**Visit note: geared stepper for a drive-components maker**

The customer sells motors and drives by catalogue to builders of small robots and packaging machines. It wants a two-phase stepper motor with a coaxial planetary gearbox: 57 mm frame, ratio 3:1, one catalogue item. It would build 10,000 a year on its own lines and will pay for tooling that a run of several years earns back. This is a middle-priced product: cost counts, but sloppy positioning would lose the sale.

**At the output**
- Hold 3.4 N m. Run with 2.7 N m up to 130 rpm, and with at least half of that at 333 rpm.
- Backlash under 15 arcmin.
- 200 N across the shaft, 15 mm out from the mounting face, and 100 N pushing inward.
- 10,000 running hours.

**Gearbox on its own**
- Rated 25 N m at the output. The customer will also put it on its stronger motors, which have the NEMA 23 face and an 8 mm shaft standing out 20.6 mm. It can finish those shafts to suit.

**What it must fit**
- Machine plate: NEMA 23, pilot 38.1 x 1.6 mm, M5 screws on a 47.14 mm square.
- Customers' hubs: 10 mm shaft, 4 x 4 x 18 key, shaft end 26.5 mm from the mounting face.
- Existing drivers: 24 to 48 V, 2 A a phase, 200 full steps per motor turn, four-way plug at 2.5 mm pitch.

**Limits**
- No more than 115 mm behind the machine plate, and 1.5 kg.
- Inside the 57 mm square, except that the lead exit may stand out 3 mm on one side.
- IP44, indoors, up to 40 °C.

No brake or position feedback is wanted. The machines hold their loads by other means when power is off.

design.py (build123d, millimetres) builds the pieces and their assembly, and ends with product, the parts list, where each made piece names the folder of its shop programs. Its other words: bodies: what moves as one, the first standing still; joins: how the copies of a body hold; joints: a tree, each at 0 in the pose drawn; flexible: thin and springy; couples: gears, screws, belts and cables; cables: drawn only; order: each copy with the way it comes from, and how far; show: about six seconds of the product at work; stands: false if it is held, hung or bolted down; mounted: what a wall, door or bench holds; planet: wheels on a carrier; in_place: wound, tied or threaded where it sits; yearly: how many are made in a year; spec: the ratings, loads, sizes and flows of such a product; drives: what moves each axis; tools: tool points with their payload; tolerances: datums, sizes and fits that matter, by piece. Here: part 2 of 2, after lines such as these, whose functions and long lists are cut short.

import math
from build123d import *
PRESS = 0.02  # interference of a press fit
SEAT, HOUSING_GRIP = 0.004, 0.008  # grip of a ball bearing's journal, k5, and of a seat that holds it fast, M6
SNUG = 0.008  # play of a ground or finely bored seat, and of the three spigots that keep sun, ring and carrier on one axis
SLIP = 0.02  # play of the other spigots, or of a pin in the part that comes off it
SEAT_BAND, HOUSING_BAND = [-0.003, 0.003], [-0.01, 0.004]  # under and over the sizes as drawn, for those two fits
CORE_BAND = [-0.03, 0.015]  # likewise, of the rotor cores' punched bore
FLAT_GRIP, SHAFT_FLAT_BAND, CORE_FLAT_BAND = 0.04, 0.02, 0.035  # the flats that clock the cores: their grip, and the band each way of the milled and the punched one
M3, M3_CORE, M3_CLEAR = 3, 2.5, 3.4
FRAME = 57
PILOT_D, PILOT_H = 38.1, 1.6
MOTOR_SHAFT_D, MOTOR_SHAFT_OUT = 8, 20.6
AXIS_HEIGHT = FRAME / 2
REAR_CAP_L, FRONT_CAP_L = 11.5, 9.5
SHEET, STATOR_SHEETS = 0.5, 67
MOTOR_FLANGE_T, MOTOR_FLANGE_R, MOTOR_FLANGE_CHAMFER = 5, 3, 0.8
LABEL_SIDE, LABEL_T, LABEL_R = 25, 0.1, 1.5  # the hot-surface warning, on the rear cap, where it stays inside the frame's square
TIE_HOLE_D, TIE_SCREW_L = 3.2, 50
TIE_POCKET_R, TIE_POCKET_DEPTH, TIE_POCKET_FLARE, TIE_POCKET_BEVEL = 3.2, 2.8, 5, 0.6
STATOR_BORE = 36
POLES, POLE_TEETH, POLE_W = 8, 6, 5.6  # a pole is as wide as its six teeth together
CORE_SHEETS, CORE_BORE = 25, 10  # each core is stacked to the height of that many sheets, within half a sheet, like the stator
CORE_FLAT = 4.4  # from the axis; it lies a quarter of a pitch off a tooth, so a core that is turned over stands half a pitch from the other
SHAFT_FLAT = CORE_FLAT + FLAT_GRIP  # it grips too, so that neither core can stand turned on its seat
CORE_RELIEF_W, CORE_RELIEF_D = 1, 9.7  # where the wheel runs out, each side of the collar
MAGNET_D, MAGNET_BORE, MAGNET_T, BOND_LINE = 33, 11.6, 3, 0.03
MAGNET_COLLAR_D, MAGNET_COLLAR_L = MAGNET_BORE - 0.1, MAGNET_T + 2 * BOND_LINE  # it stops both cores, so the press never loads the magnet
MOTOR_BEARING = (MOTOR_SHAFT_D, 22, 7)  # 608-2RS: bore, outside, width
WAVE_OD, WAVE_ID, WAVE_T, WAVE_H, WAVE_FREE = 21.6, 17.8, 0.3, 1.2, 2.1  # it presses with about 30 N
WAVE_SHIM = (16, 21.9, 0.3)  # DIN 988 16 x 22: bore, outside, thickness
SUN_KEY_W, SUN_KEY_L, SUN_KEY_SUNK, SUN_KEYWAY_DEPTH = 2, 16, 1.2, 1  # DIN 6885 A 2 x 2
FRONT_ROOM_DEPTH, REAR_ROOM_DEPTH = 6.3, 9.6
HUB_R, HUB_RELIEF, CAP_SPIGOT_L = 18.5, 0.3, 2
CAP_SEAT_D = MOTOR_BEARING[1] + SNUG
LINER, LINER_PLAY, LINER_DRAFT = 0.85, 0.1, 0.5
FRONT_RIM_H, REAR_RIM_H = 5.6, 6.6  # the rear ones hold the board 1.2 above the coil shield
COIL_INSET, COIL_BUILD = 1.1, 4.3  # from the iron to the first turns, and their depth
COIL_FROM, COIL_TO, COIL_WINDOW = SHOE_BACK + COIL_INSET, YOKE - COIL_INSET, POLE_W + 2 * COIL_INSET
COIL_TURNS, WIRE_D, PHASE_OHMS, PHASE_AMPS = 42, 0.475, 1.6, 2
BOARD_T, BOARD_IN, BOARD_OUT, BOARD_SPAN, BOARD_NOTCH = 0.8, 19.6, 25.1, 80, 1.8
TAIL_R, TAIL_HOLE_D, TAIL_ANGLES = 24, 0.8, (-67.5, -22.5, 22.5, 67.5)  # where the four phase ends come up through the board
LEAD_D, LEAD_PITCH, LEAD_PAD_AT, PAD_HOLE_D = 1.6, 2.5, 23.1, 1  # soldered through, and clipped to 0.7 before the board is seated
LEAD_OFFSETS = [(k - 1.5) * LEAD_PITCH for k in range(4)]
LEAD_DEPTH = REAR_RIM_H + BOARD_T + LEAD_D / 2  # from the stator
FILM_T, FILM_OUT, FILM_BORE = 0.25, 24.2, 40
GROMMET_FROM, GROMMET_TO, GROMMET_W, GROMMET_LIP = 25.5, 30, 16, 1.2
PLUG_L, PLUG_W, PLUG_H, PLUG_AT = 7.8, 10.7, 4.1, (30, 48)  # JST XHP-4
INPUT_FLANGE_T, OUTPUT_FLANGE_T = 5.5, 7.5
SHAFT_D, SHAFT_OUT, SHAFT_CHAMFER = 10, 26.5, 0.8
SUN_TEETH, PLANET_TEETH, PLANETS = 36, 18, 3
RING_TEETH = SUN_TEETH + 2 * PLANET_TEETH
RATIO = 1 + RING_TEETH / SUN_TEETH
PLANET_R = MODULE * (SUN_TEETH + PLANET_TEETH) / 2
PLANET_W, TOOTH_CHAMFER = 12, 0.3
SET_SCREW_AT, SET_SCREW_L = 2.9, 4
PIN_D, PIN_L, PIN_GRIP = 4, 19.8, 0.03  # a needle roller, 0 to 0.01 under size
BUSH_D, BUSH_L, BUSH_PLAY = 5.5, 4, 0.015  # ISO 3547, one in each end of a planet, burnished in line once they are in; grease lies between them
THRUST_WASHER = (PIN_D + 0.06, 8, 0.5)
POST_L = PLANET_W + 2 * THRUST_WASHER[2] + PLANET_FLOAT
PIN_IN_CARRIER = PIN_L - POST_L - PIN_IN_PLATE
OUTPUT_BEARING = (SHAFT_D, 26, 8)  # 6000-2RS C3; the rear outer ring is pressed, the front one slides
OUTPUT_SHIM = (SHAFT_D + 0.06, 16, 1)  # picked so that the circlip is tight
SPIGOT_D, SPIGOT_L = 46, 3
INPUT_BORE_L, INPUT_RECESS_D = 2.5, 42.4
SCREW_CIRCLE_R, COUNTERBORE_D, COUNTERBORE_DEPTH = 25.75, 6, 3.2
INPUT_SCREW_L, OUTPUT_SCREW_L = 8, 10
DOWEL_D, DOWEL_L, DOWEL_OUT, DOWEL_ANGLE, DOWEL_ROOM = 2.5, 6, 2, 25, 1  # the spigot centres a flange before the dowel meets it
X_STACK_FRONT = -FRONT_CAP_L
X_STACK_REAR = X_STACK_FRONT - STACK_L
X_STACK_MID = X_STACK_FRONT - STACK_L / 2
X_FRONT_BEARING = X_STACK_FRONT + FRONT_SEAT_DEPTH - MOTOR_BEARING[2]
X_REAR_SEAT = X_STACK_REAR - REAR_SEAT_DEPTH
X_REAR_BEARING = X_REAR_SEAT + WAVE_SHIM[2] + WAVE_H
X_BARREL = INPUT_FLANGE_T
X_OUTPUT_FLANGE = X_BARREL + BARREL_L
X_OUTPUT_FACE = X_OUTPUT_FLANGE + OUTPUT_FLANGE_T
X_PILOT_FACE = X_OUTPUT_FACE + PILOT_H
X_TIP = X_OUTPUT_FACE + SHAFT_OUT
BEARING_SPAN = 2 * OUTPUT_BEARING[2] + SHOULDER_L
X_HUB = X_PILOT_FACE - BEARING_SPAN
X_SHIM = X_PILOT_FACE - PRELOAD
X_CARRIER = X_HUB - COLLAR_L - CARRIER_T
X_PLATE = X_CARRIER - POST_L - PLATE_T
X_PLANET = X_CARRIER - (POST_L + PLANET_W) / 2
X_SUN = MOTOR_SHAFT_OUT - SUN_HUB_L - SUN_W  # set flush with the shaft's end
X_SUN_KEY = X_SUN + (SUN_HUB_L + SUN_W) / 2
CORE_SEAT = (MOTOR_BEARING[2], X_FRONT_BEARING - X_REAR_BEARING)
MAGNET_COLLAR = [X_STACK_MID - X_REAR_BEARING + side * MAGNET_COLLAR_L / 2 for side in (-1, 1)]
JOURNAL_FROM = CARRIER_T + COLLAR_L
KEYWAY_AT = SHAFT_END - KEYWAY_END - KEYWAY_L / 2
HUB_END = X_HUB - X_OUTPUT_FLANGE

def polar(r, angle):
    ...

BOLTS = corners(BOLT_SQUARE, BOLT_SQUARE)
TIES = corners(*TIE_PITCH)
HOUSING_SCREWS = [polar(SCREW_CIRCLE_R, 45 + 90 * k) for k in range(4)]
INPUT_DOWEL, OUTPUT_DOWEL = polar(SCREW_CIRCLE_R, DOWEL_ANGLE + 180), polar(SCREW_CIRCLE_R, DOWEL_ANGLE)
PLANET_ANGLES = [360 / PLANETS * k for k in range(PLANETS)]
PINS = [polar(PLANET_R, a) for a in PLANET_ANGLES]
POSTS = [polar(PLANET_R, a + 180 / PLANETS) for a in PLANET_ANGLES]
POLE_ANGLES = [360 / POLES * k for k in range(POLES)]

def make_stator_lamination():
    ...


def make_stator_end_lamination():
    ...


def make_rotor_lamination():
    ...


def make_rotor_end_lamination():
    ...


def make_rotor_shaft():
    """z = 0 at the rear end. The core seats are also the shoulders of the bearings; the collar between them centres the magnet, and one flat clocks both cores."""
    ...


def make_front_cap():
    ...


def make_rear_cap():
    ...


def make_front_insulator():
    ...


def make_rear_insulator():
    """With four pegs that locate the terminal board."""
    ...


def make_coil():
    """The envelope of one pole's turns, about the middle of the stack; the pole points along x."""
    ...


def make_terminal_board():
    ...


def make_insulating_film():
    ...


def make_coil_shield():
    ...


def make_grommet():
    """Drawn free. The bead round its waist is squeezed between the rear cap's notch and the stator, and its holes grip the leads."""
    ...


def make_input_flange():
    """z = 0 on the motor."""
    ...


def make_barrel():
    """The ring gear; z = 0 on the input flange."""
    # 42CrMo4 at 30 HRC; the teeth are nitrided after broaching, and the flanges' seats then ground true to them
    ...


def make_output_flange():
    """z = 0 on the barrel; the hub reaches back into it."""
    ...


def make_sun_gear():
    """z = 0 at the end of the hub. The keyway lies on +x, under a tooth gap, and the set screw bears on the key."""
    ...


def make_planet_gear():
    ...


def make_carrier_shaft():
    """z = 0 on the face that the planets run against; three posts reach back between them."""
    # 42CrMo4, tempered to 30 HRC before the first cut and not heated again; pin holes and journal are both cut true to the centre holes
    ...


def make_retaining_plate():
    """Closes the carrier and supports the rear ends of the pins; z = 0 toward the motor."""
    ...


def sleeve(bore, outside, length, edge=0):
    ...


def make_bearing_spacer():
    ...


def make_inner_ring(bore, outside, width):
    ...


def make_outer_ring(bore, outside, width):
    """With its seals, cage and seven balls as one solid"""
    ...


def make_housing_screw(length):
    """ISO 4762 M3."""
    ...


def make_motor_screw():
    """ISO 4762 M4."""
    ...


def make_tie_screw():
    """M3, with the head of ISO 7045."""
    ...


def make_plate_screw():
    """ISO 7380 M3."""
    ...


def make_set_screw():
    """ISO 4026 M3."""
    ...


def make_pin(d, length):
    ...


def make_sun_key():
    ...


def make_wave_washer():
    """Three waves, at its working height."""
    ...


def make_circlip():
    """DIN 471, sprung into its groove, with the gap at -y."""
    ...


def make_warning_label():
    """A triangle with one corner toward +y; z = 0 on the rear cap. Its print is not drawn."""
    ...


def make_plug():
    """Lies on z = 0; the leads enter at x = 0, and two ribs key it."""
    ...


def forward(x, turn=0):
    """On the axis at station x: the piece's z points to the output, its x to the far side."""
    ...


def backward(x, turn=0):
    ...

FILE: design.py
def around(x, spots, flipped=False):
    return [forward(x) * Pos(u, v) * Rot(180 * flipped, 0, 0) for u, v in spots]


if __name__ == "__main__":
    stator_sheet, rotor_sheet, coil, film = make_stator_lamination(), make_rotor_lamination(), make_coil(), make_insulating_film()
    planet, bush, thrust_washer = make_planet_gear(), sleeve(PIN_D + BUSH_PLAY, BUSH_D + PRESS, BUSH_L, 0.15), sleeve(*THRUST_WASHER)
    motor_inner, motor_outer = make_inner_ring(*MOTOR_BEARING), make_outer_ring(*MOTOR_BEARING)
    output_inner, output_outer = make_inner_ring(*OUTPUT_BEARING), make_outer_ring(*OUTPUT_BEARING)
    tie_screw, motor_screw, plate_screw = make_tie_screw(), make_motor_screw(), make_plate_screw()
    input_screw, output_screw = make_housing_screw(INPUT_SCREW_L), make_housing_screw(OUTPUT_SCREW_L)
    planet_pin, dowel = make_pin(PIN_D, PIN_L), make_pin(DOWEL_D, DOWEL_L)
    key_floor = MOTOR_SHAFT_D / 2 - SUN_KEY_SUNK
    motor_bearings, rotor_end_sheet = (X_REAR_BEARING, X_FRONT_BEARING), make_rotor_end_lamination()
    cores = [side(X_STACK_MID) * Pos(0, 0, MAGNET_COLLAR_L / 2) for side in (backward, forward)]

    assembly = Compound(children=[
        forward(X_OUTPUT_FLANGE) * make_output_flange(),  # Output flange-1
        forward(X_BARREL) * make_barrel(),  # Barrel-1
        forward(0) * make_input_flange(),  # Input flange-1
        forward(X_BARREL - DOWEL_OUT) * Pos(*INPUT_DOWEL) * dowel,  # Dowel-1
        forward(X_OUTPUT_FLANGE + DOWEL_OUT - DOWEL_L) * Pos(*OUTPUT_DOWEL) * dowel,  # Dowel-2
        *[place * input_screw for place in around(COUNTERBORE_DEPTH, HOUSING_SCREWS, True)],  # Input flange screw
        *[place * output_screw for place in around(X_OUTPUT_FACE - COUNTERBORE_DEPTH, HOUSING_SCREWS)],  # Output flange screw
        *[forward(x) * output_outer for x in (X_HUB, X_PILOT_FACE - OUTPUT_BEARING[2])],  # Output bearing outer ring
        *[forward(x) * output_inner for x in (X_HUB, X_SHIM - OUTPUT_BEARING[2])],  # Output bearing inner ring
        forward(X_HUB + OUTPUT_BEARING[2]) * make_bearing_spacer(),  # Bearing spacer-1
        forward(X_SHIM) * sleeve(*OUTPUT_SHIM),  # Output shim-1
        forward(X_SHIM + OUTPUT_SHIM[2], -65) * make_circlip(),  # Circlip-1
        forward(X_CARRIER) * make_carrier_shaft(),  # Carrier shaft-1
        forward(X_PLATE) * make_retaining_plate(),  # Retaining plate-1
        *[place * plate_screw for place in around(X_PLATE, POSTS, True)],  # Plate screw
        *[place * planet_pin for place in around(X_CARRIER + PIN_IN_CARRIER - PIN_L, PINS)],  # Planet pin
        *[place * thrust_washer for x in (X_CARRIER - THRUST_WASHER[2], X_CARRIER - POST_L) for place in around(x, PINS)],  # Thrust washer
        *[forward(X_PLANET, a) * Pos(PLANET_R, 0) * planet for a in PLANET_ANGLES],  # Planet gear
        *[place * bush for x in (X_PLANET, X_PLANET + PLANET_W - BUSH_L) for place in around(x, PINS)],  # Planet bush
        forward(X_SUN) * make_sun_gear(),  # Sun gear-1
        forward(X_SUN_KEY) * Pos(key_floor, 0) * Rot(0, 90, 0) * make_sun_key(),  # Sun key-1
        forward(X_SUN + SET_SCREW_AT) * Pos(key_floor + SUN_KEY_W + SET_SCREW_L, 0) * Rot(0, 90, 0) * make_set_screw(),  # Set screw-1
        *[place * motor_screw for place in around(-MOTOR_FLANGE_T, BOLTS, True)],  # Motor screw
        forward(X_STACK_FRONT) * make_front_cap(),  # Front cap-1
        backward(X_STACK_REAR) * make_rear_cap(),  # Rear cap-1
        backward(X_STACK_REAR - REAR_CAP_L, 180) * make_warning_label(),  # Warning label-1
        *[place * tie_screw for place in around(-TIE_POCKET_DEPTH, TIES)],  # Tie screw
        *[forward(X_STACK_REAR + SHEET * k) * stator_sheet for k in range(STATOR_SHEETS - 1)],  # Stator lamination
        forward(X_STACK_FRONT - SHEET) * make_stator_end_lamination(),  # Stator end lamination-1
        forward(X_STACK_FRONT) * make_front_insulator(),  # Front insulator-1
        backward(X_STACK_REAR) * make_rear_insulator(),  # Rear insulator-1
        *[forward(X_STACK_MID, a) * coil for a in POLE_ANGLES],  # Coil
        backward(X_STACK_REAR - LINER - COIL_BUILD) * Pos((COIL_FROM + COIL_TO) / 2, 0) * make_coil_shield(),  # Coil shield-1
        backward(X_STACK_REAR - REAR_RIM_H) * make_terminal_board(),  # Terminal board-1
        backward(X_STACK_REAR - REAR_ROOM_DEPTH + FILM_T) * film,  # Insulating film-1
        forward(X_STACK_FRONT + FRONT_ROOM_DEPTH - FILM_T) * film,  # Insulating film-2
        backward(X_STACK_REAR) * make_grommet(),  # Grommet-1
        Pos(*PLUG_AT) * make_plug(),  # Motor plug-1
        forward(X_REAR_SEAT) * sleeve(*WAVE_SHIM),  # Wave washer shim-1
        forward(X_REAR_SEAT + WAVE_SHIM[2]) * make_wave_washer(),  # Wave washer-1
        *[forward(x) * motor_outer for x in motor_bearings],  # Motor bearing outer ring
        *[forward(x) * motor_inner for x in motor_bearings],  # Motor bearing inner ring
        forward(X_REAR_BEARING) * make_rotor_shaft(),  # Rotor shaft-1
        forward(X_STACK_MID - MAGNET_T / 2) * sleeve(MAGNET_BORE, MAGNET_D, MAGNET_T, 0.2),  # Rotor magnet-1
        *[core * Pos(0, 0, SHEET * k) * rotor_sheet for core in cores for k in range(CORE_SHEETS - 1)],  # Rotor lamination
        *[core * Pos(0, 0, SHEET * (CORE_SHEETS - 1)) * rotor_end_sheet for core in cores],  # Rotor end lamination
    ])


# ================================================================ product
def copies(name, count, first=1):
    return [f"{name}-{k}" for k in range(first, first + count)]


def spot(place, *xyz):
    return [round(v, 3) for v in (place * Pos(*xyz)).position]


def way(place, *xyz):
    return [round(v, 3) for v in (place * Pos(*xyz)).position - place.position]


def lead(offset, colour):
    """From its pad through the grommet, down behind the motor and along the floor to the plug."""
    x, z, y, low, bend = X_STACK_REAR - LEAD_DEPTH, AXIS_HEIGHT + offset, PLUG_AT[1] + offset, PLUG_H / 2, 12
    turn = bend + offset
    points = [([x, LEAD_PAD_AT, z], [0, 1, 0]), ([x, GROMMET_TO, z], [0, 1, 0]), ([x, y - turn, z], [0, 1, 0]), ([x, y, z - turn], [0, 0, -1]),
              ([x + bend, y, low], [1, 0, 0]), ([PLUG_AT[0] + 2, y, low], [1, 0, 0])]
    return {"d": LEAD_D, "finish": f"{colour} plastic", "through": [["frame", at, along] for at, along in points]}


def tail(pole, corner):
    """A phase's end, from the side of its coil up through the board."""
    rear, side = backward(X_STACK_REAR), math.copysign(1, corner - pole)
    start = spot(rear * Rot(0, 0, pole), (COIL_FROM + COIL_TO) / 2, side * (COIL_WINDOW / 2 + COIL_BUILD + WIRE_D / 2), -4)
    up = way(rear, 0, 0, 1)
    points = [start, *[spot(rear, *polar(TAIL_R, corner), z) for z in (REAR_RIM_H - 2, REAR_RIM_H + BOARD_T)]]
    return {"d": WIRE_D, "finish": "copper", "through": [["frame", at, up] for at in points]}


def crossover(pole, r):
    """The wire that runs on from one coil to the next of its phase, over the front end turn between them."""
    top = LINER + COIL_BUILD + WIRE_D / 2
    places = [(forward(X_STACK_FRONT, pole + a), top + lift) for a, lift in ((4, 0), (25, 0.2), (45, 0.3), (65, 0.2), (86, 0))]
    return {"d": WIRE_D, "finish": "copper", "through": [["frame", spot(place, r, 0, z), way(place, 0, 1, 0)] for place, z in places]}


FROM_FRONT, FROM_REAR, FROM_SIDE = [1, 0, 0], [-1, 0, 0], [0, 1, 0]
STACK = [*copies("Stator lamination", STATOR_SHEETS - 1), "Stator end lamination-1"]
REAR_CORE = [*copies("Rotor lamination", CORE_SHEETS - 1), "Rotor end lamination-1"]
FRONT_CORE = [*copies("Rotor lamination", CORE_SHEETS - 1, CORE_SHEETS), "Rotor end lamination-2"]
COILS = copies("Coil", POLES)
EACH_PLANET = range(1, PLANETS + 1)


def put(names, side=None, travel=0):
    step = {"put": [names] if isinstance(names, str) else names}
    return {**step, "from": side, "travel": travel} if side else step


def stacked(name, sheets, side):
    return {"group": name, "steps": [put(sheets[0]), *[put(sheet, side, 2) for sheet in sheets[1:]]]}


def bearing(name, k):
    return [f"{name} bearing outer ring-{k}", f"{name} bearing inner ring-{k}"]


def bushes(k):
    return [f"Planet bush-{k}", f"Planet bush-{k + PLANETS}"]


def made(folder, material, finish):
    return {"folder": folder, "material": material, "finish": finish}


def bought(name, material, finish, grams):
    return {"bought": name, "material": material, "finish": finish, "grams": grams}


def held(*rounds, flats=()):
    """The bands of a piece's round faces, each given as (diameter, z, band on that diameter), and of its flats, as (distance from the axis, z, band each way)."""
    return {"features": [*[{"at": [-d / 2, 0, z], "size": band} for d, z, band in rounds], *[{"at": [x, 0, z], "place": band} for x, z, band in flats]]}


CAP_FITS = [(STATOR_BORE - SLIP, -CAP_SPIGOT_L / 2, "js6"), (CAP_SEAT_D, MOTOR_BEARING[2] / 2, "JS6")]
BLACK = "#1c1d1d paint"
MOTOR_BEARING_NAME, OUTPUT_BEARING_NAME = "ball bearing 608-2RS, 8 x 22 x 7, sealed", "ball bearing 6000-2RS C3, 10 x 26 x 8, sealed"
HOLDING_TORQUE, RUNNING_TORQUE, EFFICIENCY, MOTOR_RPM = 1.2, 0.95, 0.95, 1000

product = {
    "name": "Geared stepper motor, 57 mm frame, 3:1 planetary",
    "yearly": 10000,
    "pieces": {
        "Output flange": made("output_flange", "aluminium A380", BLACK),
        "Barrel": made("barrel", "alloy steel 42CrMo4", BLACK),
        "Input flange": made("input_flange", "aluminium A380", BLACK),
        "Bearing spacer": made("bearing_spacer", "free-cutting steel 11SMnPb30", "steel"),
        "Carrier shaft": made("carrier_shaft", "alloy steel 42CrMo4", "bright steel"),
        "Retaining plate": made("retaining_plate", "steel C45", "steel"),
        "Planet gear": made("planet_gear", "case-hardening steel 16MnCr5", "steel"),
        "Sun gear": made("sun_gear", "case-hardening steel 16MnCr5", "steel"),
        "Front cap": made("front_cap", "aluminium A380", BLACK),
        "Rear cap": made("rear_cap", "aluminium A380", BLACK),
        "Stator lamination": made("stator_lamination", "electrical steel M400-50A", BLACK),
        "Stator end lamination": made("stator_end_lamination", "electrical steel M400-50A", BLACK),
        "Rotor lamination": made("rotor_lamination", "electrical steel M400-50A", "steel"),
        "Rotor end lamination": made("rotor_end_lamination", "electrical steel M400-50A", "steel"),
        "Rotor shaft": made("rotor_shaft", "stainless steel 303", "stainless steel"),
        "Front insulator": made("front_insulator", "PA6-GF30", "white plastic"),
        "Rear insulator": made("rear_insulator", "PA6-GF30", "white plastic"),
        "Terminal board": made("terminal_board", "FR4", "green plastic"),
        "Insulating film": made("insulating_film", "PET", "white plastic"),
        "Coil shield": made("coil_shield", "PET", "white plastic"),
        "Grommet": made("grommet", "rubber NBR", "black rubber"),
        # Only the wire is bought; it is wound on the poles, and each coil is drawn as one solid
        "Coil": bought(f"enamelled copper wire {WIRE_D} mm, class B, wound to {COIL_TURNS} turns, 0.4 ohm, 2 A", "copper", "copper", 6.6),
        "Rotor magnet": bought(f"ring magnet {MAGNET_D} x {MAGNET_BORE} x {MAGNET_T}, neodymium N35SH, oriented along, supplied unmagnetised", "neodymium magnet", "nickel", 16.9),
        "Motor plug": bought("plug JST XHP-4 with crimp contacts, 250 V 3 A", "PA6", "white plastic", 0.5),
        "Warning label": bought(f"hot-surface warning label ISO 7010 W017, {LABEL_SIDE} mm sides, self-adhesive polyester for 150 °C, black on yellow",
                                "PET", "yellow plastic", 0.04),
        "Motor bearing outer ring": bought(MOTOR_BEARING_NAME, "bearing steel 100Cr6", "steel", 8.5),
        "Motor bearing inner ring": bought(MOTOR_BEARING_NAME, "bearing steel 100Cr6", "steel", 3.5),
        "Output bearing outer ring": bought(OUTPUT_BEARING_NAME, "bearing steel 100Cr6", "steel", 13.5),
        "Output bearing inner ring": bought(OUTPUT_BEARING_NAME, "bearing steel 100Cr6", "steel", 5.5),
        "Wave washer": {**bought(f"wave spring washer for bearing 608, {WAVE_OD} x {WAVE_ID} x {WAVE_T}, {WAVE_FREE} high when free, 30 N at {WAVE_H}",
                                 "spring steel", "bright steel", 0.28), "flexible": True},
        "Wave washer shim": bought("shim ring 16 x 22 x 0.3, steel, DIN 988", "steel strip, cold rolled", "steel", 0.41),
        "Output shim": bought("shim ring 10 x 16 x 1, steel, DIN 988", "steel strip, cold rolled", "steel", 0.96),
        "Thrust washer": bought("shim ring 4 x 8 x 0.5, hardened steel, DIN 988", "hardened steel", "steel", 0.15),
        "Circlip": bought("shaft circlip DIN 471 10 x 1, groove 9.6 x 1.1", "spring steel", "steel", 0.4),
        "Planet pin": bought("needle roller 4 x 19.8 G2, DIN 5402-3", "hardened steel, 60 HRC", "ground steel", 1.95),
        "Planet bush": bought("wrapped composite bush 4 x 5.5 x 4", "mild steel strip with sintered bronze and PTFE lining", "tin-plated steel", 0.34),
        "Sun key": bought("parallel key DIN6885 A 2 x 2 x 16, steel C45", "steel C45", "bright steel", 0.49),
        "Dowel": {"bought": "ISO2338 2.5x6"},
        "Set screw": {"bought": "ISO4026 M3x4", "finish": "blackened steel"},
        "Plate screw": {"bought": "ISO7380 M3x8", "finish": "blackened steel"},
        "Input flange screw": {"bought": "ISO4762 M3x8", "finish": "blackened steel"},
        "Output flange screw": {"bought": "ISO4762 M3x10", "finish": "blackened steel"},
        "Motor screw": {"bought": "ISO4762 M4x10", "finish": "blackened steel"},
        "Tie screw": {**bought("motor tie screw, pan head with cross recess, M3 x 50, steel 4.8, zinc-plated", "steel", "zinc steel", 2.7),
                      "threads": [{"male": True, "d": M3, "pitch": 0.5, "from": [0, 0, 0], "to": [0, 0, -TIE_SCREW_L]}]},
    },
    # No gear floats, so every spigot and seat between the rotor and the carrier is held closer than turning leaves it; and the cores keep their grip and their half pitch.
    "tolerances": {
        "Output flange": held((SPIGOT_D - SNUG, -SPIGOT_L / 2, "js6"), (OUTPUT_BEARING[1] - HOUSING_GRIP, HUB_END + OUTPUT_BEARING[2] / 2, HOUSING_BAND),
                              (OUTPUT_BEARING[1] + SNUG, OUTPUT_FLANGE_T + PILOT_H - OUTPUT_BEARING[2] / 2, "JS6")),
        "Input flange": held((SPIGOT_D - SNUG, INPUT_FLANGE_T + SPIGOT_L / 2, "js6"), (PILOT_D, INPUT_BORE_L / 2, "H7")),
        "Front cap": held((PILOT_D - SNUG, FRONT_CAP_L + PILOT_H / 2, "js6"), *CAP_FITS),
        "Rear cap": held(*CAP_FITS),
        "Carrier shaft": held((SHAFT_D + SEAT, JOURNAL_FROM + BEARING_SPAN / 2, SEAT_BAND)),
        "Rotor shaft": held(flats=[(SHAFT_FLAT, (CORE_SEAT[0] + MAGNET_COLLAR[0]) / 2, SHAFT_FLAT_BAND)]),  # from the axis of the core seats
        **{sheet: held((CORE_BORE, SHEET / 2, CORE_BAND), flats=[(CORE_FLAT, SHEET / 2, CORE_FLAT_BAND)]) for sheet in ("Rotor lamination", "Rotor end lamination")},
    },
    "bodies": {
        "frame": ["Output flange-1"],
        "carrier": ["Carrier shaft-1", "Retaining plate-1", "Bearing spacer-1", "Output shim-1", "Circlip-1", *copies("Output bearing inner ring", 2),
                    *copies("Plate screw", PLANETS), *copies("Planet pin", PLANETS), *copies("Thrust washer", 2 * PLANETS)],
        "rotor": ["Rotor shaft-1", "Rotor magnet-1", "Sun gear-1", "Sun key-1", "Set screw-1", *copies("Motor bearing inner ring", 2), *REAR_CORE, *FRONT_CORE],
        **{f"planet {k}": [f"Planet gear-{k}", *bushes(k)] for k in EACH_PLANET},
    },
    # Every screw goes in with medium threadlocker, and the gears run in 6 g of lithium grease; neither is drawn
    "joins": [
        # The die interlocks the sheets as it stacks them; the pegs grip by the few thousandths that half-shearing leaves, drawn as a press fit
        *[[a, b, "press"] for sheets in (STACK, REAR_CORE, FRONT_CORE) for a, b in zip(sheets, sheets[1:])],
        *[[sheet, "Rotor shaft-1", "press"] for core in (REAR_CORE, FRONT_CORE) for sheet in core[round(CORE_RELIEF_W / SHEET):]],
        *[["Rotor magnet-1", core[0], "glue"] for core in (REAR_CORE, FRONT_CORE)],
        *[[f"Motor bearing inner ring-{k}", "Rotor shaft-1", "press"] for k in (1, 2)],
        *[[f"Output bearing inner ring-{k}", "Carrier shaft-1", "press"] for k in (1, 2)],
        ["Output bearing outer ring-1", "Output flange-1", "press"],
        *[[f"Planet pin-{k}", "Carrier shaft-1", "press"] for k in EACH_PLANET],
        *[[bush, f"Planet gear-{k}", "press"] for k in EACH_PLANET for bush in bushes(k)],
        *[[f"Dowel-{k}", "Barrel-1", "press"] for k in (1, 2)],
        ["Circlip-1", "Carrier shaft-1", "snap"],
        ["Terminal board-1", "Rear insulator-1", "glue"],  # at its pegs
        ["Insulating film-1", "Rear cap-1", "glue"],  # the film is self-adhesive
        ["Insulating film-2", "Front cap-1", "glue"],
        ["Coil shield-1", "Coil-1", "glue"],
        ["Warning label-1", "Rear cap-1", "glue"],  # self-adhesive too
    ],
    "joints": [
        {"name": "output", "type": "hinge", "on": "frame", "moves": "carrier", "at": spot(forward(X_HUB + BEARING_SPAN / 2)), "axis": FROM_FRONT},
        {"name": "rotor", "type": "hinge", "on": "frame", "moves": "rotor", "at": spot(forward(X_STACK_MID)), "axis": FROM_FRONT},
        *[{"name": f"planet {k}", "type": "hinge", "on": "carrier", "moves": f"planet {k}", "at": spot(forward(X_PLANET + PLANET_W / 2), *pin), "axis": FROM_FRONT}
          for k, pin in zip(EACH_PLANET, PINS)],
    ],
    "couples": [
        *[{"follows": f"planet {k}", "drive": "output", "ratio": -RING_TEETH / PLANET_TEETH, "between": [f"Planet gear-{k}", "Barrel-1"], "planet": True}
          for k in EACH_PLANET],
        {"follows": "rotor", "drive": "output", "ratio": RATIO, "between": ["Sun gear-1", "Planet gear-1"], "planet": True},
    ],
    # The whole stator drives both cores. Peak is the holding torque, with 2 A in both phases.
    # Rated is with microsteps at 2 A rms; it holds to about 400 motor rpm and falls to some 60% at top speed
    "drives": [{"joint": "output", "by": [STACK[STATOR_SHEETS // 2 + 8], FRONT_CORE[5]], "rated": round(RUNNING_TORQUE * RATIO * EFFICIENCY, 1),
                "peak": round(HOLDING_TORQUE * RATIO * EFFICIENCY, 1), "speed": 6 * MOTOR_RPM / RATIO, "brake": False}],
    "tools": [{"on": "Carrier shaft-1", "at": spot(forward(X_CARRIER + KEYWAY_AT)), "payload_kg": 20}],

    # Supply: the machine's two-phase microstepping driver, 24 to 48 V, 2 A rms a phase, on the plug (3 A a contact); its stop button cuts that driver.
    # Phase A, 1.6 ohm: pin 1 (A+), black lead, board, coils 8, 6, 4 and 2 in series and wound in alternate senses, board, green lead, pin 2 (A-).
    # Phase B, 1.6 ohm: pin 3 (B+), red lead, board, coils 7, 5, 3 and 1 likewise, board, blue lead, pin 4 (B-).
    # There is no brake, encoder, sensor or fan: without current, a load can turn the output back.
    "cables": [
        *[lead(offset, colour) for offset, colour in zip(LEAD_OFFSETS, ("black", "green", "red", "blue"))],
        *[tail(pole, corner) for pole, corner in zip((-45, 0, 45, 90), TAIL_ANGLES)],
        *[crossover(pole, 23.6) for pole in (0, 90, 180)],
        *[crossover(pole, 23) for pole in (45, 135, 225)],
    ],
    "order": [
        stacked("stack", STACK, FROM_FRONT),
        # The grommet is threaded on the soldered leads, which hold it, narrow end first, until the rear cap's notch takes it; the plug is crimped on last
        {"group": "stator", "steps": [
            put("@stack"), put("Front insulator-1", FROM_FRONT, 20), put("Rear insulator-1", FROM_REAR, 20),
            *[{"put": [coil], "in_place": "wound"} for coil in COILS], put("Coil shield-1", FROM_REAR, 5),
            put("Terminal board-1", FROM_REAR, 5), put("Grommet-1", FROM_REAR, 12)]},
        stacked("rear core", REAR_CORE, FROM_REAR),
        stacked("front core", FRONT_CORE, FROM_FRONT),
        # Each core is pressed along the flat up to the collar, end sheet outward. The magnet is still dead: the teeth are ground and washed before the bearings go on.
        {"group": "rotor", "steps": [
            put("Rotor shaft-1"), put("@rear core", FROM_REAR, 30), put("Rotor magnet-1", FROM_FRONT, 55), put("@front core", FROM_FRONT, 50),
            put(bearing("Motor", 1), FROM_REAR, 10), put(bearing("Motor", 2), FROM_FRONT, 35)]},
        {"group": "front cap", "steps": [put("Front cap-1"), put("Insulating film-2", FROM_REAR, 15)]},
        # Once the tie screws are tight, the shut motor is magnetised along its axis, by one pulse in a coil; then the sun goes on.
        {"group": "motor", "steps": [
            put("Rear cap-1"), put("Insulating film-1", FROM_FRONT, 15), put("Wave washer shim-1", FROM_FRONT, 15), put("Wave washer-1", FROM_FRONT, 15),
            put("@stator", FROM_FRONT, 15), put("@rotor", FROM_FRONT, 55), put("@front cap", FROM_FRONT, 40),
            put(copies("Tie screw", 4), FROM_FRONT, 55), put("Sun key-1", FROM_SIDE, 30), put("Sun gear-1", FROM_FRONT, 22), put("Set screw-1", FROM_SIDE, 25),
            put("Warning label-1", FROM_REAR, 10)]},
        *[{"group": f"planet {k}", "steps": [put(f"Planet gear-{k}"), put(bushes(k)[0], FROM_REAR, 8), put(bushes(k)[1], FROM_FRONT, 8)]} for k in EACH_PLANET],
        {"group": "carrier", "steps": [put("Carrier shaft-1"), put(copies("Planet pin", PLANETS), FROM_REAR, 25)]},
        {"group": "ring", "steps": [put("Barrel-1"), put("Dowel-1", FROM_REAR, 10), put("Dowel-2", FROM_FRONT, 10)]},
        # A tube backs the rear inner ring while the shaft is pressed through it. The spacer slides down the shaft, and the front inner ring is pressed up to it.
        put("Output flange-1"), put(bearing("Output", 1), FROM_REAR, 12), put("@carrier", FROM_REAR, 50),
        put("Bearing spacer-1", FROM_FRONT, 40), put(bearing("Output", 2), FROM_FRONT, 36), put("Output shim-1", FROM_FRONT, 30), put("Circlip-1", FROM_FRONT, 30),
        put("@ring", FROM_REAR, 42), put(copies("Output flange screw", 4), FROM_FRONT, 15),
        # The planets go into the barrel's open end one at a time, each turned on its pin until it meshes.
        put(copies("Thrust washer", PLANETS), FROM_REAR, 20), *[put(f"@planet {k}", FROM_REAR, 20) for k in EACH_PLANET],
        put(copies("Thrust washer", PLANETS, PLANETS + 1), FROM_REAR, 8), put("Retaining plate-1", FROM_REAR, 8), put(copies("Plate screw", PLANETS), FROM_REAR, 12),
        put("Input flange-1", FROM_REAR, 10), put(copies("Input flange screw", 4), FROM_REAR, 15),
        put("@motor", FROM_REAR, 25), put(copies("Motor screw", 4), FROM_REAR, 60), put("Motor plug-1", FROM_FRONT, 10),
    ],
    "show": [
        {"move": {"output": 90}, "seconds": 1}, {"move": {"output": 180}, "seconds": 1},
        {"move": {"output": 900}, "seconds": 2.5, "steady": True}, {"move": {"output": 0}, "seconds": 2},
    ],
    "stands": False,
    "mounted": ["Output flange-1"],
    "spec": {
        "size": [X_TIP - X_STACK_REAR + REAR_CAP_L + LABEL_T, None, FRAME],
        "grams": 1280,
        "volts": 48, "ip": 44,  # by the shut rear cap, sealed bearings, close spigots and the grommet; the plug lies in the driver's cabinet
        "watts": 2 * PHASE_OHMS * PHASE_AMPS**2,  # the windings' heat, without the work done at the shaft
        "mates": [["Output flange-1", "NEMA 23"]],
        "loads": [{"on": "Carrier shaft-1", "newtons": 200, "way": [0, 0, -1], "at": spot(forward(X_CARRIER + KEYWAY_AT))},
                  {"on": "Carrier shaft-1", "newtons": 100, "way": FROM_REAR, "at": spot(forward(X_TIP))},
                  {"joint": "output", "newton_metres": 25}],  # the gearbox's rating; the motor slips long before it
    },
}
